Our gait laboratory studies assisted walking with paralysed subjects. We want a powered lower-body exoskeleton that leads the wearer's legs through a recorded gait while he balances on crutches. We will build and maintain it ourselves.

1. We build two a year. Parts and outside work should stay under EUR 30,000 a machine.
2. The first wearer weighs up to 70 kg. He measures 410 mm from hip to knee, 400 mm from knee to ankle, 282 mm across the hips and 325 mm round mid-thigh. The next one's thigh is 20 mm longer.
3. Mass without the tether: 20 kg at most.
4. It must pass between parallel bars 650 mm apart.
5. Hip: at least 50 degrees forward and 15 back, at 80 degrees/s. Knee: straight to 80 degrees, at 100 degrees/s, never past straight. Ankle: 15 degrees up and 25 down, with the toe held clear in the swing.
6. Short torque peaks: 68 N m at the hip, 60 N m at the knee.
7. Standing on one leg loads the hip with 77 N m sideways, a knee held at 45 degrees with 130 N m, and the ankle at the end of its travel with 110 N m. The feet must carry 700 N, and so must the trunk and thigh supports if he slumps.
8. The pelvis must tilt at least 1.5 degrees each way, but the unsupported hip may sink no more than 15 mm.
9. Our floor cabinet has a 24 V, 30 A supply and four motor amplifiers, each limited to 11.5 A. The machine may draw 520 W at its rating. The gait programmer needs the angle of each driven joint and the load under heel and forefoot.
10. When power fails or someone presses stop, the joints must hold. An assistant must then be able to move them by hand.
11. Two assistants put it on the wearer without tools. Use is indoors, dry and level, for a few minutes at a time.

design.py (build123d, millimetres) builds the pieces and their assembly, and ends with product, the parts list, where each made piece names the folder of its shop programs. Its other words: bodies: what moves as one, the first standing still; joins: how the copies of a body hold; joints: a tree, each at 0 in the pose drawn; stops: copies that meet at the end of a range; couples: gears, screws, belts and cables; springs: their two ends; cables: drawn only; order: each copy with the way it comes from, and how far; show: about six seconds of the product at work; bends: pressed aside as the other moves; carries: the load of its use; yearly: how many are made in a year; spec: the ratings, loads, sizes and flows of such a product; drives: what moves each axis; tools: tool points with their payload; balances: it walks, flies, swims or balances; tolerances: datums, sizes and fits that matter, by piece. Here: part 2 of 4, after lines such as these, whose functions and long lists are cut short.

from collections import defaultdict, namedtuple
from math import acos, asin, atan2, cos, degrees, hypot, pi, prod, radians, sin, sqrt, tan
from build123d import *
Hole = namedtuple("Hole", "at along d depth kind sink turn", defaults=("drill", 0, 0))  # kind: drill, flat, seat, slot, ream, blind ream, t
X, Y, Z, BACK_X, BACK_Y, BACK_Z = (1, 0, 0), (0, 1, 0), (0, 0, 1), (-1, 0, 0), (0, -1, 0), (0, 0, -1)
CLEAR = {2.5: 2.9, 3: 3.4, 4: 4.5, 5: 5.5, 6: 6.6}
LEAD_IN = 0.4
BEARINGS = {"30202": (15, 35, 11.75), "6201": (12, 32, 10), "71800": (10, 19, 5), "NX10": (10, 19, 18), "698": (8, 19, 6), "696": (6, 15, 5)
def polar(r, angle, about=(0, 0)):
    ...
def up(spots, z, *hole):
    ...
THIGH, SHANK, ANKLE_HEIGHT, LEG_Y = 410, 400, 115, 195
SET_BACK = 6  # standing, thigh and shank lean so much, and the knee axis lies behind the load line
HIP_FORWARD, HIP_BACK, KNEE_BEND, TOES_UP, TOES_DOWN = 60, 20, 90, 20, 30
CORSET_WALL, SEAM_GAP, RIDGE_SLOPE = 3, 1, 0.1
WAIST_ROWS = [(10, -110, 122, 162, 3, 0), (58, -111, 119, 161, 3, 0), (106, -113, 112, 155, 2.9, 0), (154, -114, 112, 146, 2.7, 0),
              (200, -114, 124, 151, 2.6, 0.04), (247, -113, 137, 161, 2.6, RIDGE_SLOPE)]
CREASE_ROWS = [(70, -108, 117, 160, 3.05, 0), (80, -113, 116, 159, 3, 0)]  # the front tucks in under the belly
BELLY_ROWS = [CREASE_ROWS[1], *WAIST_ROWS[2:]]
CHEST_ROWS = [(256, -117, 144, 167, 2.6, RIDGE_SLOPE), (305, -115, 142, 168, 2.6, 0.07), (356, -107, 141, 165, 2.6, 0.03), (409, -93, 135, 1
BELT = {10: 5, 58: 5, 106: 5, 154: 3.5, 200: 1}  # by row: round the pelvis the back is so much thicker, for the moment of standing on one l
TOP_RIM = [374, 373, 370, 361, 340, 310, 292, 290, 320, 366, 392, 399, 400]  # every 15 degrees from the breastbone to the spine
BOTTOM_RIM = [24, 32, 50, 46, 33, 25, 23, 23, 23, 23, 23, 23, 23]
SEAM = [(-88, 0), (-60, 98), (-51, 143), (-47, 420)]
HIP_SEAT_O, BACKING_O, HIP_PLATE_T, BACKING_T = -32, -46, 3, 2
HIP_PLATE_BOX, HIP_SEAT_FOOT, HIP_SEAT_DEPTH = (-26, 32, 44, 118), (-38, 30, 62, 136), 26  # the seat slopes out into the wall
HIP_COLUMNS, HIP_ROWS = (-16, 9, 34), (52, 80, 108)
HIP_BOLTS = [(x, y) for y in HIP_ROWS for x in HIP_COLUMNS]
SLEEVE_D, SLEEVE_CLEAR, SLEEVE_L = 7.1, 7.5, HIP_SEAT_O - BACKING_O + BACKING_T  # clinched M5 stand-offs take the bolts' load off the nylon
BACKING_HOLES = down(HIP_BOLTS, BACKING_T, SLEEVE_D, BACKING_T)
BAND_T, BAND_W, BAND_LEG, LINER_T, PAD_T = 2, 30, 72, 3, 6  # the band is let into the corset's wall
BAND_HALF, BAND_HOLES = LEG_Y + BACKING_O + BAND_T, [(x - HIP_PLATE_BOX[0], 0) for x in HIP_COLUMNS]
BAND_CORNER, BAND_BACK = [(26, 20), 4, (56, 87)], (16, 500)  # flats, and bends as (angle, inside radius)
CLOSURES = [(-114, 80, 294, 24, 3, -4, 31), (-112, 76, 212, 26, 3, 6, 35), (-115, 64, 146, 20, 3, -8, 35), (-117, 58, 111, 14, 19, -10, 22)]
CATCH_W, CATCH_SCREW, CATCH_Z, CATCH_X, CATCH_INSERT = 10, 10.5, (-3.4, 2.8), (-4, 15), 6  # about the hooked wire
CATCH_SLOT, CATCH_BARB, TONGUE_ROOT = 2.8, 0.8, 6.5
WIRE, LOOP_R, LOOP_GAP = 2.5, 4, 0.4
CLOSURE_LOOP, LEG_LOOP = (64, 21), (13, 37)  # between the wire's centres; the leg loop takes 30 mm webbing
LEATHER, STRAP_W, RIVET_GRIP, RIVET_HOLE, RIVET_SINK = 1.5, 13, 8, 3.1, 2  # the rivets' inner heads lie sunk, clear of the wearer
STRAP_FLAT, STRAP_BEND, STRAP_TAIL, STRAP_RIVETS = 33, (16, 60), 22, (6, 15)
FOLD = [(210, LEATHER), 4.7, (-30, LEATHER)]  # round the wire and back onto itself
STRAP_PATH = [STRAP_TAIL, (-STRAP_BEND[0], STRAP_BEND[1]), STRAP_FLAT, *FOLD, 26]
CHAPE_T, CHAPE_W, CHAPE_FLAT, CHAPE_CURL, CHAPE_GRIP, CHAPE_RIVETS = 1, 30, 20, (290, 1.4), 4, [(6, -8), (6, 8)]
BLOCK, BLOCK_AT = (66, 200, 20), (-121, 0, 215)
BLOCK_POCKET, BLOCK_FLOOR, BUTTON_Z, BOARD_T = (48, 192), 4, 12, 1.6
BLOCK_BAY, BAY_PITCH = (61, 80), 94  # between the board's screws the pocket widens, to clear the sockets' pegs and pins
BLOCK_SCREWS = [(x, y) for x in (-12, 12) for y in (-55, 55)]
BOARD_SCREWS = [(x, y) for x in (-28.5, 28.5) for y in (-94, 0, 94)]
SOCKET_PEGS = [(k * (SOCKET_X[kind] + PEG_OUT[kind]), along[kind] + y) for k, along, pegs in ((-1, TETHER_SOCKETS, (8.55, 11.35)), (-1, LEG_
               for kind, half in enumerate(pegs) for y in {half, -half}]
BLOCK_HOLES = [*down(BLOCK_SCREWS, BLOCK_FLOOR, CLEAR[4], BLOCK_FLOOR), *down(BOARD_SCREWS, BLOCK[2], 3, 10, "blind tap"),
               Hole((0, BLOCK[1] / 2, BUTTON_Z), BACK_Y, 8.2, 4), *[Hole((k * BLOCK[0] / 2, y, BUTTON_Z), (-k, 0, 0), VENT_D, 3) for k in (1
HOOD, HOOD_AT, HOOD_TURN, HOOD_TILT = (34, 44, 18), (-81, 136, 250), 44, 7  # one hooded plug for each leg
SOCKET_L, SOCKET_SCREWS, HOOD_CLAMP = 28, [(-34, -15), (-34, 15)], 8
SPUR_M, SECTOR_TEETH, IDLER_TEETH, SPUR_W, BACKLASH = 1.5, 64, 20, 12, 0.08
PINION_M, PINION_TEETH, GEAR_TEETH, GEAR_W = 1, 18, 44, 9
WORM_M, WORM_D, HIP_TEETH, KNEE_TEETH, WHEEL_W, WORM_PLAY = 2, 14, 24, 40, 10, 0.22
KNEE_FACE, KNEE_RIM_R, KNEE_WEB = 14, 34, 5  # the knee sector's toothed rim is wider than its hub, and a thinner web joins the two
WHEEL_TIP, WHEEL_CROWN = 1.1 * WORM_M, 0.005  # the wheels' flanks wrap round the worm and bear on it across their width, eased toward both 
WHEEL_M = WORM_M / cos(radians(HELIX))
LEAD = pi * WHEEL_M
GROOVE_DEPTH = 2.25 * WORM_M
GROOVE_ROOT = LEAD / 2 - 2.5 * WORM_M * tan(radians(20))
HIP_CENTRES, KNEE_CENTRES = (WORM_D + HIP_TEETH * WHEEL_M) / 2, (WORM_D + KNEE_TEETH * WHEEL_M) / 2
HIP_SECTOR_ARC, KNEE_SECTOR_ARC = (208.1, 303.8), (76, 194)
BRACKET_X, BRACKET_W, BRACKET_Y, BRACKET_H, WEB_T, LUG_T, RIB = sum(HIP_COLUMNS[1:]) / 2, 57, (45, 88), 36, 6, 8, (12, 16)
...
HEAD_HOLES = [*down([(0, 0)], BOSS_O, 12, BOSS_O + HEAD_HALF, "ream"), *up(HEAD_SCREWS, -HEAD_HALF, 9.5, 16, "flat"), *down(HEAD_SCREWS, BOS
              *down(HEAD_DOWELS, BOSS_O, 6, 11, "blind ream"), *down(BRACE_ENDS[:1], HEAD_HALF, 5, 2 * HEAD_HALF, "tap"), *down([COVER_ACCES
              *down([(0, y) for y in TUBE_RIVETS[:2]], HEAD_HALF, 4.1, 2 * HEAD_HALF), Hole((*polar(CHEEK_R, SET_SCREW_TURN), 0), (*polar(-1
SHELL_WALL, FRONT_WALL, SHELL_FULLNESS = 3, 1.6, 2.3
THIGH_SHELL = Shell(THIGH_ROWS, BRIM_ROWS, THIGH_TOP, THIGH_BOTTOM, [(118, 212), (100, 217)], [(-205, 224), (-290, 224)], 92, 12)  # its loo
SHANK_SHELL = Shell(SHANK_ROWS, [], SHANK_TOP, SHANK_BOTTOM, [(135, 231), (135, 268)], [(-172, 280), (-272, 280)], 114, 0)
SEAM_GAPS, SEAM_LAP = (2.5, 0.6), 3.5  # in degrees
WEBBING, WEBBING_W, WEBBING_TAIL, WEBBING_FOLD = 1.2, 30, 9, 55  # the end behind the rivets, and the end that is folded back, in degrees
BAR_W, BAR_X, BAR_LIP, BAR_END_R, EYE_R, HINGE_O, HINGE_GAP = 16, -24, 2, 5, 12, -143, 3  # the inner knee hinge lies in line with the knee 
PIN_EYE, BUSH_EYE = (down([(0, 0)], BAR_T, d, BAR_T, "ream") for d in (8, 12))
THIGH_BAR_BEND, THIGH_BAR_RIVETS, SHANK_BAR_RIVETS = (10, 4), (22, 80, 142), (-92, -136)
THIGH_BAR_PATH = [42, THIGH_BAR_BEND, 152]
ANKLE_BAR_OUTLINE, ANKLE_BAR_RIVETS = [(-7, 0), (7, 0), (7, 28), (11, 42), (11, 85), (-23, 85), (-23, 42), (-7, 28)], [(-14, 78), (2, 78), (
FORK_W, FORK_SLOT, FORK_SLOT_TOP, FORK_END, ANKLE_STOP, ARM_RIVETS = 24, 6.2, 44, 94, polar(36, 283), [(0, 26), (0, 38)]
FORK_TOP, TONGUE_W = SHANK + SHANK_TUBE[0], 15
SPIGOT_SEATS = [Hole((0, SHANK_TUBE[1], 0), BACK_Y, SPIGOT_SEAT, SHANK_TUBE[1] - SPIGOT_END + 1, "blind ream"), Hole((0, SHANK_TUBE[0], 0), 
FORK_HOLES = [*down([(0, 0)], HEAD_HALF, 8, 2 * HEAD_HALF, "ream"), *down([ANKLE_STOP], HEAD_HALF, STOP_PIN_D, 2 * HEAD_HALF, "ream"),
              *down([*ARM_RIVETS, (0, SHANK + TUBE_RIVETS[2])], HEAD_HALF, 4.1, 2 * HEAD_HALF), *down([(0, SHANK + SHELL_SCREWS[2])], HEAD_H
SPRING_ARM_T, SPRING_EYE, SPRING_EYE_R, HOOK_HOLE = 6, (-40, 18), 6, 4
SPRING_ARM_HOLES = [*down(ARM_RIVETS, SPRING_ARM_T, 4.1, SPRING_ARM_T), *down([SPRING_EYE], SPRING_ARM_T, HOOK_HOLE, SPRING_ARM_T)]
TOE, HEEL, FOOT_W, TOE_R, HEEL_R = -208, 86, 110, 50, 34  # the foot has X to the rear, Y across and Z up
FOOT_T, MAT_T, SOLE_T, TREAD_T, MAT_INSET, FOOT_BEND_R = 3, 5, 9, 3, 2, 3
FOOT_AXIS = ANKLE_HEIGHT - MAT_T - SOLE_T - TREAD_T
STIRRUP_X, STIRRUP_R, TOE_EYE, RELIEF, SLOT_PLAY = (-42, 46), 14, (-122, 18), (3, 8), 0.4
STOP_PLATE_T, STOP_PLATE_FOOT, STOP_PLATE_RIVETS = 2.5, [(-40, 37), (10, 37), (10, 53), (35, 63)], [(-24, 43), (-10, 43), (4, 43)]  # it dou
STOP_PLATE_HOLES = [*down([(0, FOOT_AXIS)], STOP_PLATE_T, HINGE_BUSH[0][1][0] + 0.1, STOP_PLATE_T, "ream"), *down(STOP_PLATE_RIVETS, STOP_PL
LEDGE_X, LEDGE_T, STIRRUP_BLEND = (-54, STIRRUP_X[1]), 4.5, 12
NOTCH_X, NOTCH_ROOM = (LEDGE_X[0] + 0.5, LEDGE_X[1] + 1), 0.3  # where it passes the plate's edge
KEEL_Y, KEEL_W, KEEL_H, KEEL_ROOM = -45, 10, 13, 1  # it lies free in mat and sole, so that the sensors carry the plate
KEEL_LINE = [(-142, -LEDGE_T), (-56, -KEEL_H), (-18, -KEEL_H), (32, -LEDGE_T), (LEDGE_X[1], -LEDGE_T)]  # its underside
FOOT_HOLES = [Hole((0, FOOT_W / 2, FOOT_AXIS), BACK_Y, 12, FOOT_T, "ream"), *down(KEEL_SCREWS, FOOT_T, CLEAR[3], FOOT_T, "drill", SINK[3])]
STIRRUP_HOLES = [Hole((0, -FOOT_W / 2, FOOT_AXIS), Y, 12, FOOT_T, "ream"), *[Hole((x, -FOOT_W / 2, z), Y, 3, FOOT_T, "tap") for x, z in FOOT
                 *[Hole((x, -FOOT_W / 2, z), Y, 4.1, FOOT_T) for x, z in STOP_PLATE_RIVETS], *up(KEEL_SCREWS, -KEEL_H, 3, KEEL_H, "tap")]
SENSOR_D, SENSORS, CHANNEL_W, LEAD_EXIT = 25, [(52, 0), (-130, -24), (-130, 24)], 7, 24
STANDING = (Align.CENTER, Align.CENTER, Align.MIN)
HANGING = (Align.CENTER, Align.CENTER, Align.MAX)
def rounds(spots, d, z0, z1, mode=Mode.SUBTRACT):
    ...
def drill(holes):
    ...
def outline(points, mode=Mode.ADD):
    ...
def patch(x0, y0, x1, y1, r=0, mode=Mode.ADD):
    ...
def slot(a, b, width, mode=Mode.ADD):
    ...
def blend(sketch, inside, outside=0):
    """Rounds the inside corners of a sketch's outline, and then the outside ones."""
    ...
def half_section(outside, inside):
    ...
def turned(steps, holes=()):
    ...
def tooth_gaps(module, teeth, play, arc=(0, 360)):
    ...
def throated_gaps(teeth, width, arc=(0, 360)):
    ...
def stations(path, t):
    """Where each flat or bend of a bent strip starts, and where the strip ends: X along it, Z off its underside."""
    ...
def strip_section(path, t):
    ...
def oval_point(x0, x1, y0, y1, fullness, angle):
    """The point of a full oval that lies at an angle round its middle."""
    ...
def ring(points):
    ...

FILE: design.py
def trunk_sections(rows, wall, first=0, belt=False):
    sections = []
    for z, x0, x1, half, fullness, slope in rows:
        t = wall + belt * BELT.get(z, 0)
        oval = [oval_point(x0 + t, x1 - t, t - half, half - t, fullness, a) for a in range(first, first + 360, 15)]
        sections.append(Face(Wire(ring([(x, y, z + slope * x) for x, y in oval]))))
    return sections


def limb_sections(rows, wall=0):
    ovals = [[oval_point(x0 + wall, x1 - wall, o0 + wall, o1 - wall, SHELL_FULLNESS, a) for a in range(0, 360, 20)] for _, x0, x1, o0, o1 in rows]
    return [Face(Wire(ring([(x, row[0], o) for x, o in oval]))) for row, oval in zip(rows, ovals)]


def rim(heights, plane, near, far):
    """A wavy ring through the given heights, which trims a shell square to its wall."""
    rings = [ring([plane.from_local_coords((*polar(r, 360 * k / len(heights)), h)) for k, h in enumerate(heights)]) for r in (near, far)]
    return Face.make_surface_from_curves(*rings)


def rivet_seats(places, depth):
    """Under each place a hole, and a flat for the rivet's inner head."""
    with Locations(*places):
        Cylinder(RIVET_HOLE / 2, depth, align=HANGING, mode=Mode.SUBTRACT)
    with Locations(*[p * Pos(0, 0, -depth) for p in places]):
        Cylinder(3.5, 8, align=HANGING, mode=Mode.SUBTRACT)


def mirrored(part, plane=Plane.XY):
    with BuildPart() as piece:
        mirror(part, about=plane)
    return piece.part


# ================================================================ corset
SIDEWAYS = Rot(90, 0, 0)  # turns a leg's axes into the trunk's
FLIP = Rot(180, 0, 0)
FOLD_T = stations(FOLD, LEATHER)[-1].position.Z  # both layers of a folded strap
CHAPE_ON_WIRE = Pos(-CHAPE_FLAT, 0, -CHAPE_T - CHAPE_CURL[1])
STRAP_ON_WIRE = Rot(0, 0, 180) * Pos(0, 0, -2 * LEATHER) * stations(STRAP_PATH, LEATHER)[3].inverse()
BLOCK_PLACE = Plane(BLOCK_AT, x_dir=BACK_Y, z_dir=BACK_X).location
CATCH_FOOT = Pos(CATCH_SCREW, 0, CATCH_Z[0])
BAND_FLAT = (BAND_HALF - stations([*BAND_CORNER, (BAND_BACK[0] / 2, BAND_BACK[1])], BAND_T)[-1].position.Z) / cos(radians(BAND_BACK[0] / 2))
BAND_PATH = [BAND_LEG, *BAND_CORNER, BAND_FLAT, BAND_BACK, BAND_FLAT, *BAND_CORNER[::-1], BAND_LEG]
LINER_PATH = [(leg[0], leg[1] - LINER_T) if isinstance(leg, tuple) else leg for leg in BAND_PATH[1:-1]]
BAND_PLACE = Plane((HIP_PLATE_BOX[0], -BAND_HALF, HIP_ROWS[0]), x_dir=X, z_dir=Y).location


def closure(row, s):
    """The places of a closure's loop, catch and strap eye on the corset; s is 1 on the left and -1 on the right."""
    x, y, z, heading, droop, lean, strap_turn = row
    loop = Pos(x, -s * y, z) * Rot(0, 0, s * heading) * Plane((0, 0, 0), x_dir=(0, -s, 0), z_dir=BACK_X).location * Rot(0, 0, -s * droop) * Rot(s * lean, 0, 0)
    eye = loop * Pos(CLOSURE_LOOP[0], 0, 0)
    return eye * Rot(0, 0, 180), loop, eye * Rot(0, strap_turn, 0)


def hood_place(s):
    x, y, z = HOOD_AT
    return Pos(x, -s * y, z) * Rot(0, 0, s * HOOD_TURN) * Plane((0, 0, 0), x_dir=(0, -s, 0), z_dir=BACK_X).location * Rot(0, 0, -s * HOOD_TILT)


def behind_seam(start, end):
    """What lies from start to end behind the seam, seen from the side."""
    with BuildSketch(Plane.XZ) as side:
        outline([(x + start, z) for x, z in SEAM] + [(x + end, z) for x, z in SEAM[::-1]])
    return side.sketch


def trunk_shell(start, end, seats=()):
    back = end > 0
    first = 180 * back  # the sections begin in the half that is cut away
    waist = [WAIST_ROWS] if back else [[WAIST_ROWS[0], CREASE_ROWS[0]], CREASE_ROWS, BELLY_ROWS]
    stages = *waist, [WAIST_ROWS[-1], CHEST_ROWS[0]], CHEST_ROWS  # waist, ridge and chest
    with BuildPart() as shell:
        for rows in stages:
            loft(trunk_sections(rows, 0, first))
        for boss in seats:
            add(boss)
        for rows in stages:
            loft(trunk_sections(rows, CORSET_WALL, first, back), mode=Mode.SUBTRACT)
        extrude(behind_seam(start, end), 200, both=True, mode=Mode.INTERSECT)
        for half, way in ((TOP_RIM, 1), (BOTTOM_RIM, -1)):
            half = half if first else half[::-1]
            extrude(rim(half + half[-2:0:-1], Plane((10, 0, 0), x_dir=(*polar(1, first), 0), z_dir=Z), 60, 220), 150, dir=(0, 0, way), mode=Mode.SUBTRACT)
    return shell.part


def hip_seat(s, o, box=HIP_PLATE_BOX, more=1):
    with BuildSketch(Plane.XZ.offset(s * (LEG_Y + o))) as flat:
        patch(box[0] - more, box[1] - more, box[2] + more, box[3] + more, 3 + more)
    return flat.sketch


def seam_lips():  # the front shell lies on them
    with BuildPart() as lips:
        loft(trunk_sections(BELLY_ROWS, CORSET_WALL + 0.1))
        loft(trunk_sections(BELLY_ROWS, CORSET_WALL + 2.5), mode=Mode.SUBTRACT)
        extrude(behind_seam(-12, 9), 200, both=True, mode=Mode.INTERSECT)
        with Locations((0, 0, 118)):
            Box(200, 400, 64, mode=Mode.INTERSECT)
    return lips.part


def make_corset_back():
    tails = [closure(row, s)[2] * STRAP_ON_WIRE for row in CLOSURES for s in (1, -1)]
    with BuildPart() as seats:
        for s in (1, -1):
            loft([hip_seat(s, HIP_SEAT_O), hip_seat(s, HIP_SEAT_O - HIP_SEAT_DEPTH, HIP_SEAT_FOOT)])
    with BuildPart() as back:
        add(trunk_shell(0, 300, seats.solids()))
        add(seam_lips())
        for s in (1, -1):  # a flat for the backing plate
            extrude(hip_seat(s, BACKING_O, more=2), s * 10)
            extrude(hip_seat(s, BACKING_O), -s * 15, mode=Mode.SUBTRACT)
        groove = strip_section([BAND_LEG + 3, *LINER_PATH, BAND_LEG + 3], BAND_T + LINER_T)  # the band slides up into it
        extrude(BAND_PLACE * Pos(-3, -BAND_W / 2 - 0.2, 0) * groove, 2 * BAND_W, dir=BACK_Z, mode=Mode.SUBTRACT)
        with BuildSketch(Plane.XZ):
            with Locations(*HIP_BOLTS):
                Circle(SLEEVE_D / 2 + 0.1)
        extrude(amount=200, both=True, mode=Mode.SUBTRACT)
        with Locations(*[tail * Pos(sum(STRAP_RIVETS) / 2, 0, 0) for tail in tails]):
            Box(STRAP_TAIL - 2, STRAP_W - 2, RIVET_GRIP - LEATHER + RIVET_SINK, align=HANGING)
            Box(STRAP_TAIL + 8, STRAP_W + 2, 5, align=STANDING, mode=Mode.SUBTRACT)
        rivet_seats([tail * Pos(x, 0, 0) for tail in tails for x in STRAP_RIVETS], RIVET_GRIP - LEATHER)
    return back.part


def make_corset_front():
    feet, catches = [BLOCK_PLACE * Pos(x, y) for x, y in BLOCK_SCREWS], [closure(row, s)[1] * CATCH_FOOT for row in CLOSURES for s in (1, -1)]
    with BuildPart() as front:
        add(trunk_shell(-200, -SEAM_GAP))
        with Locations(*feet):
            Cylinder(6, 10, align=HANGING)
        with Locations(*catches):
            Cylinder(5, CATCH_INSERT + 0.5, align=HANGING)
        with Locations(*[hood_place(s) * Pos(-(HOOD[0] + SOCKET_L) / 2, 0) for s in (1, -1)]):
            Box(SOCKET_L - 4, HOOD[1], 12, align=HANGING)
        with Locations(*feet, *catches, *[hood_place(s) * Pos(x, y) for x, y in SOCKET_SCREWS for s in (1, -1)]):  # for M4 heat-set inserts
            Cylinder(2.5, 16, align=HANGING, mode=Mode.SUBTRACT)
    return front.part


def hip_plate(t, holes=()):
    with BuildPart() as plate:
        with BuildSketch():
            patch(*HIP_PLATE_BOX, 3)
        extrude(amount=t)
        drill(holes)
    return plate.part


def make_hip_plate():
    return hip_plate(HIP_PLATE_T, [*up(HIP_BOLTS, 0, CLEAR[5], HIP_PLATE_T), *HIP_PLATE_DOWELS])


def make_backing_plate():
    return hip_plate(BACKING_T, BACKING_HOLES)


def make_hip_pad():
    return hip_plate(PAD_T)


def make_pelvic_band():
    with BuildPart() as band:
        extrude(strip_section(BAND_PATH, BAND_T), BAND_W / 2, both=True)
        rounds(BAND_HOLES, SLEEVE_CLEAR, 0, 2 * BAND_HALF)
    return band.part


def make_band_liner():
    with BuildPart() as liner:
        extrude(strip_section(LINER_PATH, LINER_T), BAND_W / 2, both=True)
    return liner.part


def wire_loop(length, width):
    """The wire's ends meet in the middle of the bar at the origin."""
    with BuildPart() as loop:
        with BuildLine() as path:
            FilletPolyline((0, LOOP_GAP / 2), (0, width / 2), (length, width / 2), (length, -width / 2), (0, -width / 2), (0, -LOOP_GAP / 2), radius=LOOP_R)
        with BuildSketch(Plane((0, LOOP_GAP / 2, 0), z_dir=Y)):
            Circle(WIRE / 2)
        sweep(path=path.wire())
    return loop.part


def make_closure_loop():
    return wire_loop(*CLOSURE_LOOP)


def make_leg_loop():
    return wire_loop(*LEG_LOOP)


def bent_chape(path):
    with BuildPart() as chape:
        extrude(strip_section(path, CHAPE_T), CHAPE_W / 2, both=True)
        rounds(CHAPE_RIVETS, RIVET_HOLE, 0, CHAPE_T)
    return chape.part


def make_chape():
    return bent_chape([CHAPE_FLAT, CHAPE_CURL])


def make_closure_strap():
    with BuildPart() as strap:
        extrude(strip_section(STRAP_PATH, LEATHER), STRAP_W / 2, both=True)
        rounds([(x, 0) for x in STRAP_RIVETS], RIVET_HOLE, 0, LEATHER)
    return strap.part


def make_closure_catch():
    """The strap pulls the wire against the post; when it is slack, the barb of the tongue keeps the wire in with about 10 N."""
    mouth_x, roof = CATCH_X[0], CATCH_SLOT / 2
    with BuildPart() as catch:
        with BuildSketch(Plane.XZ):
            patch(mouth_x, CATCH_Z[0], CATCH_X[1], CATCH_Z[1], 0.6)
            patch(mouth_x, -roof, WIRE / 2, roof, mode=Mode.SUBTRACT)
            slot((0, roof - 0.35), (TONGUE_ROOT - 0.35, roof - 0.35), 0.7, Mode.SUBTRACT)
            outline([(mouth_x, roof), (-1.7, roof - CATCH_BARB), (-0.6, roof)])
        extrude(amount=CATCH_W / 2, both=True)
        rounds([(CATCH_SCREW, 0)], CLEAR[4], *CATCH_Z)
    return catch.part


def make_chest_block():
    with BuildPart() as block:
        with BuildSketch():
            RectangleRounded(*BLOCK[:2], 3)
        extrude(amount=BLOCK[2])
        with BuildSketch(Plane.XY.offset(BLOCK_FLOOR)):
            RectangleRounded(*BLOCK_POCKET, 7)
            with GridLocations(0, BAY_PITCH, 1, 2):
                RectangleRounded(*BLOCK_BAY, 7)
        extrude(amount=BLOCK[2], mode=Mode.SUBTRACT)
        drill(BLOCK_HOLES)
    return block.part


def make_chest_board():
    with BuildPart() as board:
        Box(*BLOCK[:2], BOARD_T, align=STANDING)
        rounds(BOARD_SCREWS, 3.2, 0, BOARD_T)
        rounds(SOCKET_PEGS, 3, 0, BOARD_T)
    return board.part


# ================================================================ hip
def hip_bracket_blank():
    with BuildPart() as bracket:
        for half, z0, z1, mode in ((BRACKET_W / 2, 0, BRACKET_H, Mode.ADD), (BRACKET_W / 2 - LUG_T, WEB_T, BRACKET_H, Mode.SUBTRACT), (RIB[0] / 2, 0, RIB[1], Mode.ADD)):
            with BuildSketch(Plane.XY.offset(z0)):  # the block, the fork between its lugs, and the rib that stops the carrier
                patch(-half, BRACKET_Y[0], half, BRACKET_Y[1])
            extrude(amount=z1 - z0, mode=mode)
        chamfer([edge for edge in bracket.edges().filter_by(Axis.Y).group_by(Axis.Z)[-1] if abs(edge.center().X) < LUG_X], LEAD_IN)
        drill(BRACKET_HOLES)
    return bracket.part


def make_hip_bracket():
    with BuildPart() as bracket:
        add(hip_bracket_blank())
        drill(BRACKET_DOWEL_HOLES)
        for h in BRACKET_DOWEL_HOLES:  # they end in the point of the jig's drill
            with Locations(Pos(*h.at) * Pos(0, 0, h.depth + 1)):
                Cone(h.d / 2 - 0.1, 0, 0.3 * (h.d - 0.2), align=STANDING, mode=Mode.SUBTRACT)
    return bracket.part


def make_hip_arm():
    with BuildPart() as arm:
        with BuildSketch() as side:
            outline(ARM_OUTLINE)
            with Locations(*ARM_EYES):
                Circle(ARM_EYE_R)
            blend(side, 3, 3)
        extrude(amount=ARM_T)
        rounds(ARM_EYES, 7, 0, ARM_T)
        rounds(ARM_SCREWS, CLEAR[4], 0, ARM_T)
    return arm.part


def fan(r, first, last):
    with BuildSketch() as sector:
        with BuildLine():
            CenterArc((0, 0), r, first, last - first)
            Polyline(polar(r, last), (0, 0), polar(r, first))
        make_face()
    return sector.sketch


def stop_nose(stop, thigh_turn, points):
    """Points of a nose that stands square to a stop screw, from the screw's tip."""
    post, angle, length, below = stop
    tip = Rot(0, 0, SET_BACK + thigh_turn) * Pos(*polar(length - below, angle, post)) * Rot(0, 0, angle)
    return [tuple((tip * Pos(*spot)).position)[:2] for spot in points]


def make_hip_carrier_left():
    front = stop_nose(STOPS[0], -HIP_FORWARD - STOP_MARGIN, ((0, -42), (0, 6), (7, 6)))
    rear = stop_nose(STOPS[1], HIP_BACK + STOP_MARGIN, ((5, -5), (0, -5), (0, 21)))
    with BuildPart() as carrier:
        with BuildSketch() as side:
            Circle(HUB_D / 2 + 2)
            add(fan(41, 217, 295))
            outline([(HEAD_X[0], HEAD_TOP), (HEAD_X[1], HEAD_TOP), (HEAD_X[1], 39), *rear, (16, 0), *front, (HEAD_X[0], 30)])
            blend(side, 6.5, 2)
        extrude(amount=CARRIER_T)
        rounds([(0, 0)], HUB_D - 0.08, 0, HUB_L, Mode.ADD)
        drill(CARRIER_HOLES)
    return carrier.part


def make_hip_carrier_right():
    return mirrored(make_hip_carrier_left())


def hip_sector_blank(holes):
    with BuildPart() as blank:
        with BuildSketch() as side:
            Circle(HUB_D / 2 + 3)
            add(fan(SPUR_M * (SECTOR_TEETH + 2) / 2, *HIP_SECTOR_ARC))
            blend(side, 7)
        extrude(amount=SPUR_W)
        drill(holes)
    return blank.part


def make_hip_sector():
    with BuildPart() as sector:
        add(hip_sector_blank(HIP_SECTOR_HOLES))
        extrude(tooth_gaps(SPUR_M, SECTOR_TEETH, BACKLASH, HIP_SECTOR_ARC), SPUR_W, dir=Z, mode=Mode.SUBTRACT)
    return sector.part


def spur_gear(steps, module, teeth, holes=()):
    _, z0, z1 = max(steps[0])
    with BuildPart() as gear:
        revolve(half_section(*steps), Axis.Z)
        extrude([Pos(0, 0, z0) * gap for gap in tooth_gaps(module, teeth, BACKLASH)], z1 - z0, dir=Z, mode=Mode.SUBTRACT)
        drill(holes)
    return gear.part


def make_idler():
    return spur_gear(IDLER, SPUR_M, IDLER_TEETH)


def make_layshaft():
    return spur_gear(LAYSHAFT, SPUR_M, IDLER_TEETH, LAYSHAFT_HOLES)


def make_lay_gear():
    return spur_gear(LAY_GEAR, PINION_M, GEAR_TEETH, LAY_GEAR_HOLES)


def make_pinion_shaft():
    with BuildPart() as shaft:
        add(spur_gear(PINION_SHAFT, PINION_M, PINION_TEETH))
        with BuildSketch(*[Plane((k * KEY_SEAT, 0, KEY_O), x_dir=Z, z_dir=(k, 0, 0)) for k in (1, -1)]):
            SlotOverall(KEY[1], KEY[0])
        extrude(amount=KEY[0], mode=Mode.SUBTRACT)
    return shaft.part


def make_worm_wheel():
    with BuildPart() as wheel:
        revolve(half_section(*WORM_WHEEL), Axis.Z)
        with BuildSketch():
            Rectangle(2 * KEYWAY_TO, KEY[0])
        extrude(amount=WORM_WHEEL[1][0][2], both=True, mode=Mode.SUBTRACT)
        drill(WORM_WHEEL_HOLES)
        add(throated_gaps(HIP_TEETH, WHEEL_W), mode=Mode.SUBTRACT)
    return wheel.part


def make_thrust_collar():
    return turned(THRUST_COLLAR)


def make_worm_box():
    _, ring_d, width = BEARINGS["698"]
    with BuildPart() as box:
        with BuildSketch() as side:
            patch(BOX_FRONT - HIP_CENTRES, -BOX_HALF, BOX_HALF, BOX_HALF)
            fillet(side.vertices().group_by(Axis.X)[-1], 4)
        extrude(amount=-BOX_T)
        rounds([(0, 0)], BOX_POCKET[0], -BOX_POCKET[1], 0)
        rounds([(0, 0)], ring_d - 3, -BOX_POCKET[1] - width - 0.5, 0)
        drill([Hole((-HIP_CENTRES, -BOX_HALF, BOX_WORM_Z), Y, SADDLE_D, 2 * BOX_HALF)])  # the saddle of the worm tube
        drill(BOX_HOLES)
    return box.part


def make_hip_tube_cap():
    r = HIP_TUBE[0][1][0] / 2
    with BuildPart() as cap:
        with BuildSketch() as top:
            Circle(r)
            patch(0, -r, HIP_CAP_HEEL, r)
            blend(top, 0, 3)
        extrude(amount=HIP_CAP_T)
        rounds([(0, 0)], 18.95, WORM_SHIM - 3, 0, Mode.ADD)  # spigot and shim bear on the outer ring only
        rounds([(0, 0)], 14, -3, -1)
        drill(HIP_CAP_HOLES)
    return cap.part


def plate_outline(points, *more):
    with BuildSketch() as side:
        outline(points)
        with Locations(PLATE_HEAD[0]):
            Circle(PLATE_HEAD[1])
        for sketch in more:
            add(sketch)
        blend(side, 5, 4)
    return side.sketch


def thigh_plate(side, windows, holes):
    with BuildPart() as plate:
        extrude(side, PLATE_T)
        for spot, d in windows:
            rounds([spot], d, 0, PLATE_T)
        drill(holes)
    return plate.part

def make_outer_thigh_plate():
    return thigh_plate(plate_outline(OUTER_OUTLINE), [*SIGHT_HOLES, (SHELL_SCREW_AT, 11)], OUTER_HOLES)


def make_inner_thigh_plate():
    return thigh_plate(plate_outline(INNER_OUTLINE, fan(GUARD_R, 180, 355)), INNER_WINDOWS, INNER_HOLES)


def make_gear_guard_left():
    with BuildPart() as guard:
        with BuildSketch() as case:
            add(fan(GUARD_R, *GUARD_ARC))
            outline(GUARD_OUTLINE)
        extrude(amount=GAP + GUARD_WALL)
        with BuildSketch():
            add(case.sketch)
            offset(amount=-GUARD_WALL)
        extrude(amount=GAP, mode=Mode.SUBTRACT)
        for y0, y1, height, mode in ((-GUARD_WALL, 0, NOSE_ROOM[1] - 1, Mode.ADD), (0, 10, NOSE_ROOM[1], Mode.SUBTRACT)):  # the rear end steps back under the nose
            with BuildSketch():
                patch(0, NOSE_ROOM[0] + y0, GUARD_R + y0 / 2, NOSE_ROOM[0] + y1)
            extrude(amount=height, mode=mode)
        with BuildSketch():
            for post, angle, _, _ in STOPS:
                slot(polar(6, angle, post), polar(-8, angle, post), STOP_POST[0][1][0] + 1)
        extrude(amount=STOP_POST[0][1][2] + 0.5, mode=Mode.SUBTRACT)
        rounds([(0, 0)], GUARD_HUB, 0, GAP)
        for spot, outside, inside in ((SPACER_AT, 14.5, 10.6), (GUARD_SCREW, 12, 5)):  # an eye round the plate spacer, and a boss for an M4 heat-set insert
            rounds([spot], outside, 0, GUARD_H, Mode.ADD)
            rounds([spot], inside, 0, GUARD_H)
        with BuildSketch(Plane.XY.offset(GUARD_H)):  # its lid closes what the outer plate leaves open
            add(plate_outline(OUTER_OUTLINE))
            offset(amount=0.4)
        extrude(amount=PLATE_T, mode=Mode.SUBTRACT)
    return guard.part


def make_gear_guard_right():
    return mirrored(make_gear_guard_left())


def make_tube_clamp():
    with BuildPart() as clamp:
        with BuildSketch():
            patch(*CLAMP_BOX, 2)
        extrude(amount=GAP)
        with BuildSketch(Plane.XY.offset(-GAP_IN_O)):
            patch(*CLAMP_BOX[:2], 0, CLAMP_BOX[3])
        extrude(amount=CLAMP_SLIT / 2, both=True, mode=Mode.SUBTRACT)
        drill(CLAMP_HOLES)
    return clamp.part


def make_tag_board():
    with BuildPart() as board:
        with Locations((0, TAG_BOARD_MID)):
            Box(*TAG_BOARD, BOARD_T, align=STANDING)
        rounds([(0, -TAG_PITCH / 2), (0, TAG_PITCH / 2)], 3.2, 0, BOARD_T)
        rounds(TAG_PEGS, 3, 0, BOARD_T)
    return board.part


def make_sway_pin():
    return turned(clevis_pin(BRACKET_W))


def make_ankle_pin():
    return turned(clevis_pin(2 * HEAD_HALF))


def make_hinge_pin():
    return turned(clevis_pin(2 * BAR_T + HINGE_GAP))


def make_bush():
    return turned(BUSH)


def make_hinge_bush():
    return turned(HINGE_BUSH)


def make_hip_pin():
    return turned(HIP_PIN, HIP_PIN_HOLES)


def make_hip_pin_cap():
    with BuildPart() as cap:
        with BuildSketch():
            Circle(PIN_CAP_D / 2)
            Circle(CLEAR[6] / 2, mode=Mode.SUBTRACT)
        extrude(amount=PIN_CAP_T)
    return cap.part


def make_bearing_spacer():
    return turned(BEARING_SPACER)


def make_hub_sleeve():
    return turned(HUB_SLEEVE)


def make_plate_spacer():
    return turned(PLATE_SPACER)


def make_stand_off():
    return turned(STAND_OFF)


def make_stop_post():
    return turned(STOP_POST, STOP_POST_HOLES)


def make_stop_pin():
    return turned(STOP_PIN)


def make_hip_disc():
    with BuildPart() as disc:
        add(turned(HIP_DISC, HIP_DISC_HOLES))
        add(sleeve(*HIP_DISC_GROOVE), mode=Mode.SUBTRACT)
    return disc.part


# ================================================================ motors and worms
def make_motor_can():
    return turned(CAN, CAN_HOLES)


def make_front_shield():
    return turned(FRONT_SHIELD, FRONT_SHIELD_HOLES)


def make_rear_shield():
    return turned(REAR_SHIELD, REAR_SHIELD_HOLES)


def make_rating_plate():
    with BuildPart() as plate:
        extrude(strip_section(RATING_PATH, RATING_T), RATING_W / 2, both=True)
    return plate.part


def worm_tube(steps, mesh, window, holes):
    with BuildPart() as tube:
        revolve(half_section(*steps), Axis.Z)
        with BuildSketch(Plane((0, 0, mesh), x_dir=Z, z_dir=X)):  # the wheel reaches the worm through this window
            RectangleRounded(*window, WINDOW_R)
        extrude(amount=14, mode=Mode.SUBTRACT)
        drill(holes)
    return tube.part


def make_hip_worm_tube():
    return worm_tube(HIP_TUBE, HIP_MESH, HIP_WINDOW, HIP_TUBE_HOLES)


def make_knee_worm_tube():
    return worm_tube(KNEE_TUBE, KNEE_MESH, KNEE_WINDOW, KNEE_TUBE_HOLES)


def winding_hole(steps):
    return Hole((0, 0, steps[0][-1][2]), BACK_Z, WIND_KEY, WIND_DEPTH + 1)


def worm(steps, mesh, holes):
    """One right-hand start; the groove's middle crosses +X at the height of the mesh."""
    _, z0, z1, _ = max(steps[0])
    root, over = WORM_OD / 2 - GROOVE_DEPTH, GROOVE_DEPTH + 0.3
    mouth = GROOVE_ROOT / 2 + over * tan(radians(20))
    with BuildPart() as turn:
        with BuildLine():
            Helix(LEAD, LEAD, WORM_D / 2)
        with BuildSketch(Plane.XZ):
            outline([(root, -GROOVE_ROOT / 2), (root + over, -mouth), (root + over, mouth), (root, GROOVE_ROOT / 2)])
        sweep(is_frenet=True)
    with BuildPart() as shaft:
        add(turned(([max(steps[0])], [])), rotation=(0, 0, 100))
        for k in range(int((z0 - mouth - mesh) // LEAD), int((z1 + mouth - mesh) // LEAD) + 1):
            add(Pos(0, 0, mesh + k * LEAD) * turn.part, mode=Mode.SUBTRACT)
        add(turned(([(WORM_NECK, z0, z1) if step[0] == WORM_OD else step for step in steps[0]], [])))
        drill([*holes, winding_hole(steps)])
        hexagon(WIND_SOCKET, steps[0][-1][2] - WIND_DEPTH, steps[0][-1][2], Mode.SUBTRACT)
    return shaft.part


def make_hip_worm():
    return worm(HIP_WORM, HIP_MESH, WORM_HOLES)


def make_knee_worm():
    with BuildPart() as shaft:
        add(worm(KNEE_WORM, KNEE_GROOVE, [DRIVE_HOLE]))
        hexagon(WIND_SOCKET, DRIVE_MOUTH, DRIVE_MOUTH + DRIVE_DEPTH, Mode.SUBTRACT)
    return shaft.part


def make_knee_tube_cap():
    return turned(KNEE_CAP, KNEE_CAP_HOLES)


def make_tube_sleeve():
    return turned(TUBE_SLEEVE)


# ================================================================ knee
def make_knee_housing_left():
    with BuildPart() as housing:
        with BuildSketch():  # the nose that holds the worm tube
            patch(-KNEE_CENTRES - NOSE_T / 2, NOSE_Y[0], NOSE_T / 2 - KNEE_CENTRES - 1, NOSE_Y[1])
        extrude(amount=NOSE_T)
        fillet(housing.edges().filter_by(Axis.Y).group_by(Axis.X)[0], NOSE_R)
        with BuildSketch() as side:
            outline(HOUSING_OUTLINE)
            patch(NECK_BOX[0], 0, *NECK_BOX[2:])
            blend(side, 5.5)
            fillet([v for v in side.vertices() if v.X > NECK_BOX[2] + 8 or v.Y > NECK_BOX[3] - 1], 3)
        extrude(amount=HOUSING_T)
        with BuildSketch(Plane.XY.offset(NECK_T)):
            patch(-30, SHOULDER_Y, 30, NECK_BOX[3])
        extrude(amount=HOUSING_T, mode=Mode.SUBTRACT)
        with BuildSketch() as pocket:  # the sector swings here, and is put in behind its place
            add(fan(POCKET_R, 90, 270))
            outline(POCKET_OUTLINE)
            blend(pocket, 0, 5.5)
        extrude(amount=POCKET_T, mode=Mode.SUBTRACT)
        with BuildSketch() as track:
            add(pocket.sketch)
            with Locations((SECTOR_ENTRY, 0)):
                Circle(TRACK_R, mode=Mode.SUBTRACT)
            blend(track, 0, 5.5)
        extrude(amount=TRACK_T, mode=Mode.SUBTRACT)
        with BuildSketch(), Locations(REGISTER_AT):
            RectangleRounded(*REGISTER)
        extrude(amount=REGISTER_H + REGISTER_ROOM, mode=Mode.SUBTRACT)
        drill(HOUSING_HOLES)
    return housing.part


def make_knee_housing_right():
    return mirrored(make_knee_housing_left())


def make_knee_cover():
    with BuildPart() as cover:
        with BuildSketch() as side:
            outline(HOUSING_OUTLINE)
            blend(side, 5.5, 3)
        extrude(amount=COVER_T)
        rounds([(0, 0)], BOSS_D + 0.6, 0, COVER_T)
        rounds(COVER_SCREWS, CLEAR[3], 0, COVER_T)
    return cover.part


def make_knee_block():
    with BuildPart() as block:
        with BuildSketch():
            patch(*NECK_BOX, 2)
        extrude(amount=KNEE_O, both=True)
        with BuildSketch(Plane.XY.offset(KNEE_O)), Locations(REGISTER_AT):
            RectangleRounded(REGISTER[0] - REGISTER_PLAY, REGISTER[1] - REGISTER_PLAY, REGISTER[2] + REGISTER_ROOM)
        extrude(amount=REGISTER_H)
        chamfer(block.edges().group_by(Axis.Z)[-1], LEAD_IN)
        drill(KNEE_BLOCK_HOLES)
    return block.part


def make_knee_cheek():
    with BuildPart() as cheek:
        with BuildSketch() as side:
            Circle(CHEEK_R)
            patch(NECK_BOX[0], 0, *NECK_BOX[2:])
            blend(side, 10, 3)
        extrude(amount=-CHEEK_T)
        rounds([KNEE_STOP], *STOP_BOSS, Mode.ADD)
        rounds([(0, 0)], 24, -CHEEK_T, 0)
        drill(CHEEK_HOLES)
    return cheek.part


def knee_sector_blank():
    with BuildPart() as blank:
        with BuildSketch() as side:
            Circle(BOSS_D / 2)
            add(fan(KNEE_TEETH * WHEEL_M / 2 + WHEEL_TIP, *KNEE_SECTOR_ARC))
            blend(side, 7)
        extrude(amount=KNEE_WEB / 2, both=True)
        with BuildSketch():
            add(side.sketch)
            Circle(KNEE_RIM_R, mode=Mode.SUBTRACT)
        extrude(amount=KNEE_FACE / 2, both=True)
        rounds([(0, 0)], BOSS_D, -WHEEL_W / 2, WHEEL_W / 2, Mode.ADD)
        drill(KNEE_SECTOR_HOLES)
    return blank.part


def make_knee_sector():
    with BuildPart() as sector:
        add(knee_sector_blank())
        add(throated_gaps(KNEE_TEETH, KNEE_FACE, KNEE_SECTOR_ARC), mode=Mode.SUBTRACT)
    return sector.part


def make_knee_disc():
    return turned(KNEE_DISC, KNEE_DISC_HOLES)


def make_knee_pin():
    return turned(KNEE_PIN, KNEE_PIN_HOLES)


def make_shank_head_left():
    straight, bent = 90 + 2 * SET_BACK, 90 + 2 * SET_BACK - KNEE_BEND  # where the stop pin stands, seen from the shank
    horn, pin = lambda angle, along, beside: polar(beside, angle + 90, polar(along, angle)), STOP_PIN[0][0][0] / 2
    with BuildPart() as head:
        with BuildSketch() as side:
            outline([horn(straight, 0, pin), horn(straight, 32, pin), horn(straight, 32, 13), horn(straight, 0, 13), (-11, 0), (-11, SHANK_TUBE[1]), (11, SHANK_TUBE[1]), (11, -24),
                     (35, -53), (48, -51), (47, -38), horn(bent, 32, -13), horn(bent, 32, -pin), horn(bent, 0, -pin)])
            Circle(CHEEK_R)
            blend(side, 4.2, 1)
            patch(-TUBE_D / 2, SHANK_TUBE[1], TUBE_D / 2, 0)  # a square shoulder for the tube
        extrude(amount=HEAD_HALF, both=True)
        rounds([(0, 0)], BOSS_D, 0, BOSS_O, Mode.ADD)
        with BuildSketch(Plane((0, SHANK_TUBE[1], 0), z_dir=BACK_Y)):
            Circle(SPIGOT_D / 2)
        extrude(amount=SHANK_TUBE[1] - SPIGOT_END)
        chamfer(head.edges().sort_by(Axis.Y)[0], LEAD_IN)
        drill(HEAD_HOLES)
    return head.part


def make_shank_head_right():
    return mirrored(make_shank_head_left())


# ================================================================ tubes, shells and bars
def leg_tube(ends, holes):
    with BuildPart() as tube:
        with BuildSketch(Plane((0, ends[0], 0), x_dir=X, z_dir=Y)):
            Circle(TUBE_D / 2)
            Circle(TUBE_D / 2 - TUBE_WALL, mode=Mode.SUBTRACT)
        extrude(amount=ends[1] - ends[0])
        drill(holes)
    return tube.part


def make_thigh_tube():
    return leg_tube(THIGH_TUBE, THIGH_TUBE_HOLES)


def make_shank_tube():
    return leg_tube(SHANK_TUBE, SPIGOT_SEATS + SHANK_TUBE_HOLES)


def make_shell_collar():
    with BuildPart() as collar:
        with BuildSketch() as top:
            Circle(COLLAR_R)
            outline([(COLLAR_SCREW_X - 7, COLLAR_ARM_O[1]), (COLLAR_SCREW_X - 7, COLLAR_ARM_O[0]), (COLLAR_SCREW_X + 9, COLLAR_ARM_O[0]), (10, COLLAR_ARM_O[1])])
            blend(top, 2.2, 1)
        extrude(amount=COLLAR_T / 2, both=True)
        drill(COLLAR_HOLES)
    return collar.part


def make_rear_bar():
    with BuildPart() as bar:
        with BuildSketch():
            slot(*BRACE_ENDS, BRACE_W)
        extrude(amount=BAR_T)
        rounds(BRACE_ENDS, CLEAR[5], 0, BAR_T)
    return bar.part


THIGH_BAR_PLACE = Plane((0, -THIGH, HINGE_O), x_dir=Y, z_dir=BACK_Z).location  # on the left thigh
THIGH_BAR_SEAT = stations(THIGH_BAR_PATH, BAR_T)[2]
SHANK_BAR_O = HINGE_O + HINGE_GAP + BAR_T
ANKLE_BAR_O = -FOOT_W - HINGE_GAP
UPPER_BOSS_O, BOSS_FOOT_D = GAP_IN_O - PLATE_T - STAND_OFF[0][0][2], 34
STRAP_PAD = Pos(-CHAPE_RIVETS[0][0], 0, -1.5)  # it stands out on the inside only
THIGH_BOSSES = [*[(SHELL_SCREW_AT[0], SHELL_SCREW_AT[1] + y, UPPER_BOSS_O) for y in (0, LENGTH_STEP)], (COLLAR_SCREW_X, COLLAR_Y, COLLAR_ARM_O[0])]


def skin_place(rows, y, angle, s=1):
    """A place on a leg shell: X round it toward smaller angles, Z away from it."""
    def skin(height, turn):
        share = lambda row: prod((height - other[0]) / (row[0] - other[0]) for other in rows if other != row)
        x, o = oval_point(*[sum(share(row) * row[k] for row in rows) for k in range(1, 5)], SHELL_FULLNESS, turn)
        return Vector(x, height, s * o)

    here = skin(y, angle)
    ahead, higher = skin(y, angle - 1) - skin(y, angle + 1), skin(y + 1, angle) - here
    return Plane(here, x_dir=ahead, z_dir=ahead.cross(higher) * s).location


def loop_place(rows, y, angle, s=1):
    """The place of the bar on which a strap loop hangs in its chape."""
    return skin_place(rows, y, angle, s) * Pos(CHAPE_FLAT - 8, 0, CHAPE_T + CHAPE_CURL[1] + 1)


def loop_lie(rows, y, angle):
    """How far the strap tips its loop toward the shell, and the angle round the shell at which it passes the loop."""
    bar = loop_place(rows, y, angle).inverse()
    spots = {a: (bar * skin_place(rows, y, a) * Pos(0, 0, WEBBING + WIRE / 2 + 0.4)).position for a in range(angle - 50, angle - 18)}
    end = min(spots, key=lambda a: abs(spots[a].length - LEG_LOOP[0]))
    return Rot(0, degrees(asin(-spots[end].Z / spots[end].length)), 0), end


def strap_run(shell, y, angle):
    """The plane in which a strap runs round its shell, from its loop."""
    return Pos((loop_place(shell.rows, y, angle) * loop_lie(shell.rows, y, angle)[0] * Pos(LEG_LOOP[0], 0, 0)).position) * Rot(90 + shell.slant, 0, 0)


def strap_anchor(shell, y, angle, s=1):
    start = strap_run(shell, y, angle).position
    across = skin_place(shell.rows, y, shell.anchor).position.Z - start.Z
    return skin_place(shell.rows, start.Y - across * tan(radians(shell.slant)), shell.anchor, s)


def shell_body(shell, wall=0):
    with BuildPart() as body:
        for stage in [shell.rows, [shell.rows[-1], shell.brim[0]], shell.brim] if shell.brim else [shell.rows]:
            loft(limb_sections(stage, wall))
    return body.part


def shell_wedge(rows, angles):
    """What lies between two angles round a shell, as given for its lowest and its highest row."""
    with BuildPart() as wedge:
        for (y, *oval), (first, last) in zip((rows[0], rows[-1]), angles):
            centre = Vector(sum(oval[:2]), sum(oval[2:])) / 2
            far = [centre + 2 * (Vector(oval_point(*oval, SHELL_FULLNESS, a)) - centre) for a in (first, (first + last) / 2, last)]
            with BuildSketch(Plane.XZ.offset(-y)):
                outline([(p.X, p.Y) for p in (centre, *far)])
        loft()
    return wedge.part


def front_wedge(shell, outer=0, inner=0):
    return shell_wedge(shell.rows + shell.brim, [(first + outer, last - inner) for first, last in shell.seams])


def trim_rims(shell):
    middle = Plane((sum(shell.rows[2][1:3]) / 2, 0, sum(shell.rows[2][3:]) / 2), x_dir=X, z_dir=BACK_Y)
    for heights, way in ((shell.top, Y), (shell.bottom, BACK_Y)):
        extrude(rim([-h for h in heights], middle, 15, 110), 90, dir=way, mode=Mode.SUBTRACT)


def leg_shell(shell, bosses, pads, boss_foot=0):
    """bosses: (x, y, face) with an M5 heat-set insert; pads: (place, length, width, rivets) under the inner bars."""
    with BuildPart() as rebate:
        add(front_wedge(shell))
        add(shell_body(shell, FRONT_WALL + 0.05), mode=Mode.SUBTRACT)
    with BuildPart() as back:
        with Locations(*bosses):
            Cylinder(7.5, 25, align=HANGING)
        if boss_foot:  # spreads the hip's drive into the wall
            with Locations(*[(x, y, o - 4) for x, y, o in bosses]):
                Cylinder(boss_foot / 2, 21, align=HANGING)
            with Locations(strap_run(shell, *shell.loops[1])):
                Box(400, 400, WEBBING_W + 1, mode=Mode.SUBTRACT)
        add(shell_body(shell))
        Cylinder(TUBE_D / 2, 2 * SHANK, rotation=(90, 0, 0), mode=Mode.SUBTRACT)  # a boss that reaches the leg tube gets a saddle
        add(shell_body(shell, SHELL_WALL), mode=Mode.SUBTRACT)
        add(front_wedge(shell, *[gap + SEAM_LAP for gap in SEAM_GAPS]), mode=Mode.SUBTRACT)
        add(rebate.part, mode=Mode.SUBTRACT)
        for place, length, width, rivets in pads:
            with Locations(place * Pos(0, 0, BAR_LIP)):
                Box(length, width + 2 * BAR_LIP + 0.4, RIVET_GRIP - BAR_T + RIVET_SINK + BAR_LIP, align=HANGING)
            with Locations(place):  # the bar lies between two lips
                Box(length + 30, width + 0.4, 6, align=STANDING, mode=Mode.SUBTRACT)
            rivet_seats([place * Pos(*spot) for spot in rivets], RIVET_GRIP - BAR_T)
        for loop in shell.loops:  # a pad under the loop's chape, and one under the strap's end
            for place, t in ((loop_place(shell.rows, *loop) * CHAPE_ON_WIRE, CHAPE_T), (strap_anchor(shell, *loop) * STRAP_PAD, WEBBING + 1.5)):
                with Locations(place * Pos(8, 0, 0)):
                    Box(16, CHAPE_W, CHAPE_GRIP - t + RIVET_SINK, align=HANGING)
                rivet_seats([place * Pos(*spot, t) for spot in CHAPE_RIVETS], CHAPE_GRIP)
        with Locations(*bosses):
            Cylinder(3, 25, align=HANGING, mode=Mode.SUBTRACT)
        trim_rims(shell)
    return back.part


def shell_front(shell):
    with BuildPart() as front:
        add(shell_body(shell))
        add(shell_body(shell, FRONT_WALL), mode=Mode.SUBTRACT)
        add(front_wedge(shell, *SEAM_GAPS), mode=Mode.INTERSECT)
        trim_rims(shell)
    return front.part


def make_thigh_front_left():
    return shell_front(THIGH_SHELL)


def make_thigh_front_right():
    return mirrored(make_thigh_front_left())


def make_shank_front_left():
    return shell_front(SHANK_SHELL)


def make_shank_front_right():
    return mirrored(make_shank_front_left())


def make_leg_strap(shell, number, s):
    """Riveted to the shell's outer side, it runs over the front and through its loop, and is pressed back onto itself."""
    y, angle = shell.loops[number]
    tip, end = loop_lie(shell.rows, y, angle)
    with BuildPart() as layers:
        for first, last, thickness in ((shell.anchor - WEBBING_TAIL, end - 2, WEBBING), (end - WEBBING_FOLD, end, 2 * WEBBING)):
            with BuildPart():
                loft(limb_sections(shell.rows, -thickness))
                add(shell_wedge(shell.rows, [(first, last)] * 2), mode=Mode.INTERSECT)
    with BuildPart() as strap:
        with Locations(strap_run(shell, y, angle)):
            Box(400, 400, WEBBING_W)
        add(layers.part, mode=Mode.INTERSECT)
        loft(limb_sections(shell.rows, 0.2), mode=Mode.SUBTRACT)
        with Locations(loop_place(shell.rows, y, angle) * tip * Pos(LEG_LOOP[0], 0, 0) * SIDEWAYS):
            Cylinder(WIRE / 2 + WEBBING, WEBBING_W - 1)
            Cylinder(WIRE / 2, WEBBING_W + 4, mode=Mode.SUBTRACT)
        with Locations(*[strap_anchor(shell, y, angle) * Pos(0, across) for _, across in CHAPE_RIVETS]):
            Cylinder(RIVET_HOLE / 2, 4 * WEBBING, mode=Mode.SUBTRACT)
    return strap.part if s > 0 else mirrored(strap.part)

def make_thigh_shell_left():
    length = THIGH_BAR_PATH[2] - 12
    pad = (THIGH_BAR_PLACE * THIGH_BAR_SEAT * Pos(12 + length / 2, BAR_X), length, BAR_W, [(x - 12 - length / 2, 0) for x in THIGH_BAR_RIVETS])
    return leg_shell(THIGH_SHELL, THIGH_BOSSES, [pad], BOSS_FOOT_D)


def make_thigh_shell_right():
    return mirrored(make_thigh_shell_left())


def make_shank_shell_left():
    upper, lower = sum(SHANK_BAR_RIVETS) / 2, (-6, 64)
    pads = [(Plane((BAR_X, upper, SHANK_BAR_O), x_dir=Y, z_dir=BACK_Z).location, 66, BAR_W, [(y - upper, 0) for y in SHANK_BAR_RIVETS]),
            (Plane((lower[0], lower[1] - SHANK, ANKLE_BAR_O), x_dir=Y, z_dir=BACK_Z).location, 40, 34, [(y - lower[1], x - lower[0]) for x, y in ANKLE_BAR_RIVETS])]
    return leg_shell(SHANK_SHELL, [(0, y, 1.5 - TUBE_D / 2) for y in SHELL_SCREWS], pads)


def make_shank_shell_right():
    return mirrored(make_shank_shell_left())


def cranked_bar(length, hand=1):
    """An inner bar seen flat: X along it from its eye, which is set back to the knee axis."""
    with BuildSketch() as bar:
        Circle(EYE_R)
        near, far = BAR_X + BAR_W / 2, BAR_X - BAR_W / 2
        outline([(x, hand * y) for x, y in ((5, 7), (36, near), (length, near), (length, far), (30, far), (-5, -6))])
        blend(bar, 6, BAR_END_R)
    return bar.sketch


def make_thigh_bar_left():
    end = stations(THIGH_BAR_PATH, BAR_T)[-1].position.X - 1
    with BuildPart() as bar:
        extrude(Pos(-EYE_R - 1, 0, 0) * strip_section([THIGH_BAR_PATH[0] + EYE_R + 1, *THIGH_BAR_PATH[1:]], BAR_T), 40, both=True)
        extrude(cranked_bar(end + 20), 40, mode=Mode.INTERSECT)
        fillet([e for e in bar.edges() if abs(e.length - BAR_T) < 0.01 and e.center().X > end - 2], BAR_END_R)
        drill(PIN_EYE)
        with Locations(*[THIGH_BAR_SEAT * Pos(x, BAR_X) for x in THIGH_BAR_RIVETS]):
            Cylinder(RIVET_HOLE / 2, BAR_T, align=STANDING, mode=Mode.SUBTRACT)
    return bar.part


def make_thigh_bar_right():
    return mirrored(make_thigh_bar_left(), Plane.XZ)


def make_shank_bar():
    with BuildPart() as bar:
        extrude(cranked_bar(12 - SHANK_BAR_RIVETS[1]), BAR_T)
        drill(BUSH_EYE)
        rounds([(-y, BAR_X) for y in SHANK_BAR_RIVETS], RIVET_HOLE, 0, BAR_T)
    return bar.part


def make_ankle_bar():
    with BuildPart() as bar:
        with BuildSketch() as side:
            Circle(10)
            outline(ANKLE_BAR_OUTLINE)
            blend(side, 6, 4)
        extrude(amount=BAR_T)
        drill(PIN_EYE)
        rounds(ANKLE_BAR_RIVETS, RIVET_HOLE, 0, BAR_T)
    return bar.part


# ================================================================ ankle and foot
def make_ankle_fork():
    with BuildPart() as fork:
        with BuildSketch() as side:
            patch(-FORK_W / 2, 0, FORK_W / 2, FORK_TOP)
            Circle(FORK_W / 2)
            slot((0, 0), ANKLE_STOP, TONGUE_W)
            blend(side, 7)
        extrude(amount=HEAD_HALF, both=True)
        with BuildSketch(Plane((0, FORK_TOP, 0), z_dir=Y)):
            Circle(SPIGOT_D / 2)
        extrude(amount=FORK_END - FORK_TOP)
        chamfer(fork.edges().sort_by(Axis.Y)[-1], LEAD_IN)
        with BuildSketch(Plane.YZ):
            slot((ANKLE_STOP[1] - FORK_W / 2, 0), (FORK_SLOT_TOP, 0), FORK_SLOT)
        extrude(amount=FORK_W, both=True, mode=Mode.SUBTRACT)
        drill(FORK_HOLES)
    return fork.part


def make_spring_arm():
    with BuildPart() as arm:
        with BuildSketch() as side:
            outline([(FORK_W / 2, FORK_SLOT_TOP), (-15, FORK_SLOT_TOP), polar(3, 135, SPRING_EYE), polar(3, 315, SPRING_EYE), (-17, 26), (-FORK_W / 2, 20), (FORK_W / 2, 20)])
            with Locations(SPRING_EYE):
                Circle(SPRING_EYE_R)
            blend(side, 3, 2)
        extrude(amount=SPRING_ARM_T)
        drill(SPRING_ARM_HOLES)
    return arm.part


def sole_outline(inset=0):
    with BuildSketch() as sole:
        patch(TOE + inset, inset - FOOT_W / 2, HEEL - inset, FOOT_W / 2 - inset)
        fillet(sole.vertices().group_by(Axis.X)[0], TOE_R - inset)
        fillet(sole.vertices().group_by(Axis.X)[-1], HEEL_R - inset)
    return sole.sketch


def stirrup(slot_play=0, foot=FOOT_T + FOOT_BEND_R):
    """Its sides run down to the height foot. The ends of the curved slot stop the ankle."""
    start, r = FOOT_T + FOOT_BEND_R, Vector(ANKLE_STOP).length
    tops = [polar(STIRRUP_R, angle, (0, FOOT_AXIS)) for angle in (160, 22)]
    with BuildSketch() as side:
        outline([*[(x + (top[0] - x) * (foot - start) / (top[1] - start), foot) for x, top in zip(STIRRUP_X, tops)], *tops[::-1]])
        with Locations((0, FOOT_AXIS)):
            Circle(STIRRUP_R)
        if slot_play:
            level, play = 270 + degrees(asin(ANKLE_STOP[0] / r)) - SET_BACK, degrees(slot_play / r)
            SlotArc(Edge.make_circle(r, Plane((0, FOOT_AXIS, 0)), level - TOES_DOWN + play, level + TOES_UP - play), STOP_PIN[0][0][0] + 2 * slot_play, mode=Mode.SUBTRACT)
    return side.sketch


def make_stop_plate():
    with BuildPart() as plate:
        with BuildSketch():
            add(stirrup(SLOT_PLAY / 2))
            outline([*STOP_PLATE_FOOT, (0, 2 * FOOT_AXIS)], Mode.INTERSECT)
        extrude(amount=STOP_PLATE_T)
        drill(STOP_PLATE_HOLES)
    return plate.part


def outer_stirrup_blank():
    with BuildPart() as blank:
        with BuildSketch(Plane.XZ.offset(FOOT_W / 2)) as ledge:
            patch(LEDGE_X[0], -LEDGE_T, LEDGE_X[1], 0)
        extrude(amount=-FOOT_W / 2 - KEEL_Y)
        with BuildSketch(Plane.XZ.offset(FOOT_W / 2)) as web:
            add(ledge.sketch_local)
            add(stirrup(SLOT_PLAY, 0))
            patch(LEDGE_X[1], 0, HEEL, FOOT_AXIS, mode=Mode.SUBTRACT)
            fillet(web.vertices().sort_by_distance((STIRRUP_X[0], 0, 0))[0], STIRRUP_BLEND)
        extrude(amount=-FOOT_T)
        with BuildSketch(Plane.XZ.offset(-KEEL_Y)):  # the keel
            outline([(KEEL_LINE[0][0], 0), *KEEL_LINE, (KEEL_LINE[-1][0], 0)])
        extrude(amount=KEEL_W / 2, both=True)
    return blank.part


def make_outer_stirrup_left():
    with BuildPart() as bracket:
        add(outer_stirrup_blank())
        with BuildSketch(Plane.XZ):  # the way for the sensors' leads
            slot((LEAD_EXIT, -MAT_T / 2), (LEAD_EXIT, -KEEL_H), CHANNEL_W)
        extrude(amount=FOOT_W, mode=Mode.SUBTRACT)
        drill(STIRRUP_HOLES)
    return bracket.part


def make_outer_stirrup_right():
    return mirrored(make_outer_stirrup_left(), Plane.XZ)


def foot_flanges(outer):
    """What stands up from one edge of the foot plate, above the bend: the spring's tab on the outer edge, the stirrup on the inner."""
    with BuildSketch() as side:
        if outer:
            patch(TOE_EYE[0] - SPRING_EYE_R, FOOT_T + FOOT_BEND_R, TOE_EYE[0] + SPRING_EYE_R, TOE_EYE[1])
            with Locations(TOE_EYE):
                Circle(SPRING_EYE_R)
                Circle(HOOK_HOLE / 2, mode=Mode.SUBTRACT)
        else:
            add(stirrup())
    return side.sketch


FOOT_BENDS = [(-1, TOE_EYE[0] - SPRING_EYE_R, TOE_EYE[0] + SPRING_EYE_R), (1, *STIRRUP_X)]  # edge, from, to


def foot_base():
    """The flat of the left foot plate, up to its bends, with their reliefs and the outer stirrup's notch."""
    with BuildSketch() as base:
        add(sole_outline())
        patch(NOTCH_X[0], -FOOT_W, NOTCH_X[1], FOOT_T + NOTCH_ROOM - FOOT_W / 2, KEEL_ROOM, Mode.SUBTRACT)
        for k, x0, x1 in FOOT_BENDS:
            with Locations(((x0 + x1) / 2, k * FOOT_W / 2)):
                Rectangle(x1 - x0, 2 * (FOOT_T + FOOT_BEND_R), mode=Mode.SUBTRACT)
            for x in (x0 - RELIEF[0] / 2, x1 + RELIEF[0] / 2):
                slot((x, k * (FOOT_W / 2 - RELIEF[1])), (x, k * FOOT_W), RELIEF[0], Mode.SUBTRACT)
    return base.sketch


def make_foot_plate_left():
    with BuildPart() as plate:
        extrude(foot_base(), FOOT_T)
        for k, x0, x1 in FOOT_BENDS:
            bend = Pos((x0 + x1) / 2, k * (FOOT_W / 2 - FOOT_T - FOOT_BEND_R)) * Rot(0, 0, 90 * k) * strip_section([(90, FOOT_BEND_R)], FOOT_T)
            extrude(bend, (x1 - x0) / 2, both=True)
        for k in (1, -1):
            extrude(Plane.XZ.offset(k * FOOT_W / 2) * foot_flanges(k > 0), FOOT_T, dir=(0, k, 0))
        drill(FOOT_HOLES)
    return plate.part


def make_foot_plate_right():
    return mirrored(make_foot_plate_left(), Plane.XZ)


def keel_way():
    patch(KEEL_LINE[0][0] - KEEL_ROOM, KEEL_Y - KEEL_W / 2 - KEEL_ROOM, KEEL_LINE[-1][0] + KEEL_ROOM, KEEL_Y + KEEL_W / 2 + KEEL_ROOM, 2 * KEEL_ROOM, Mode.SUBTRACT)
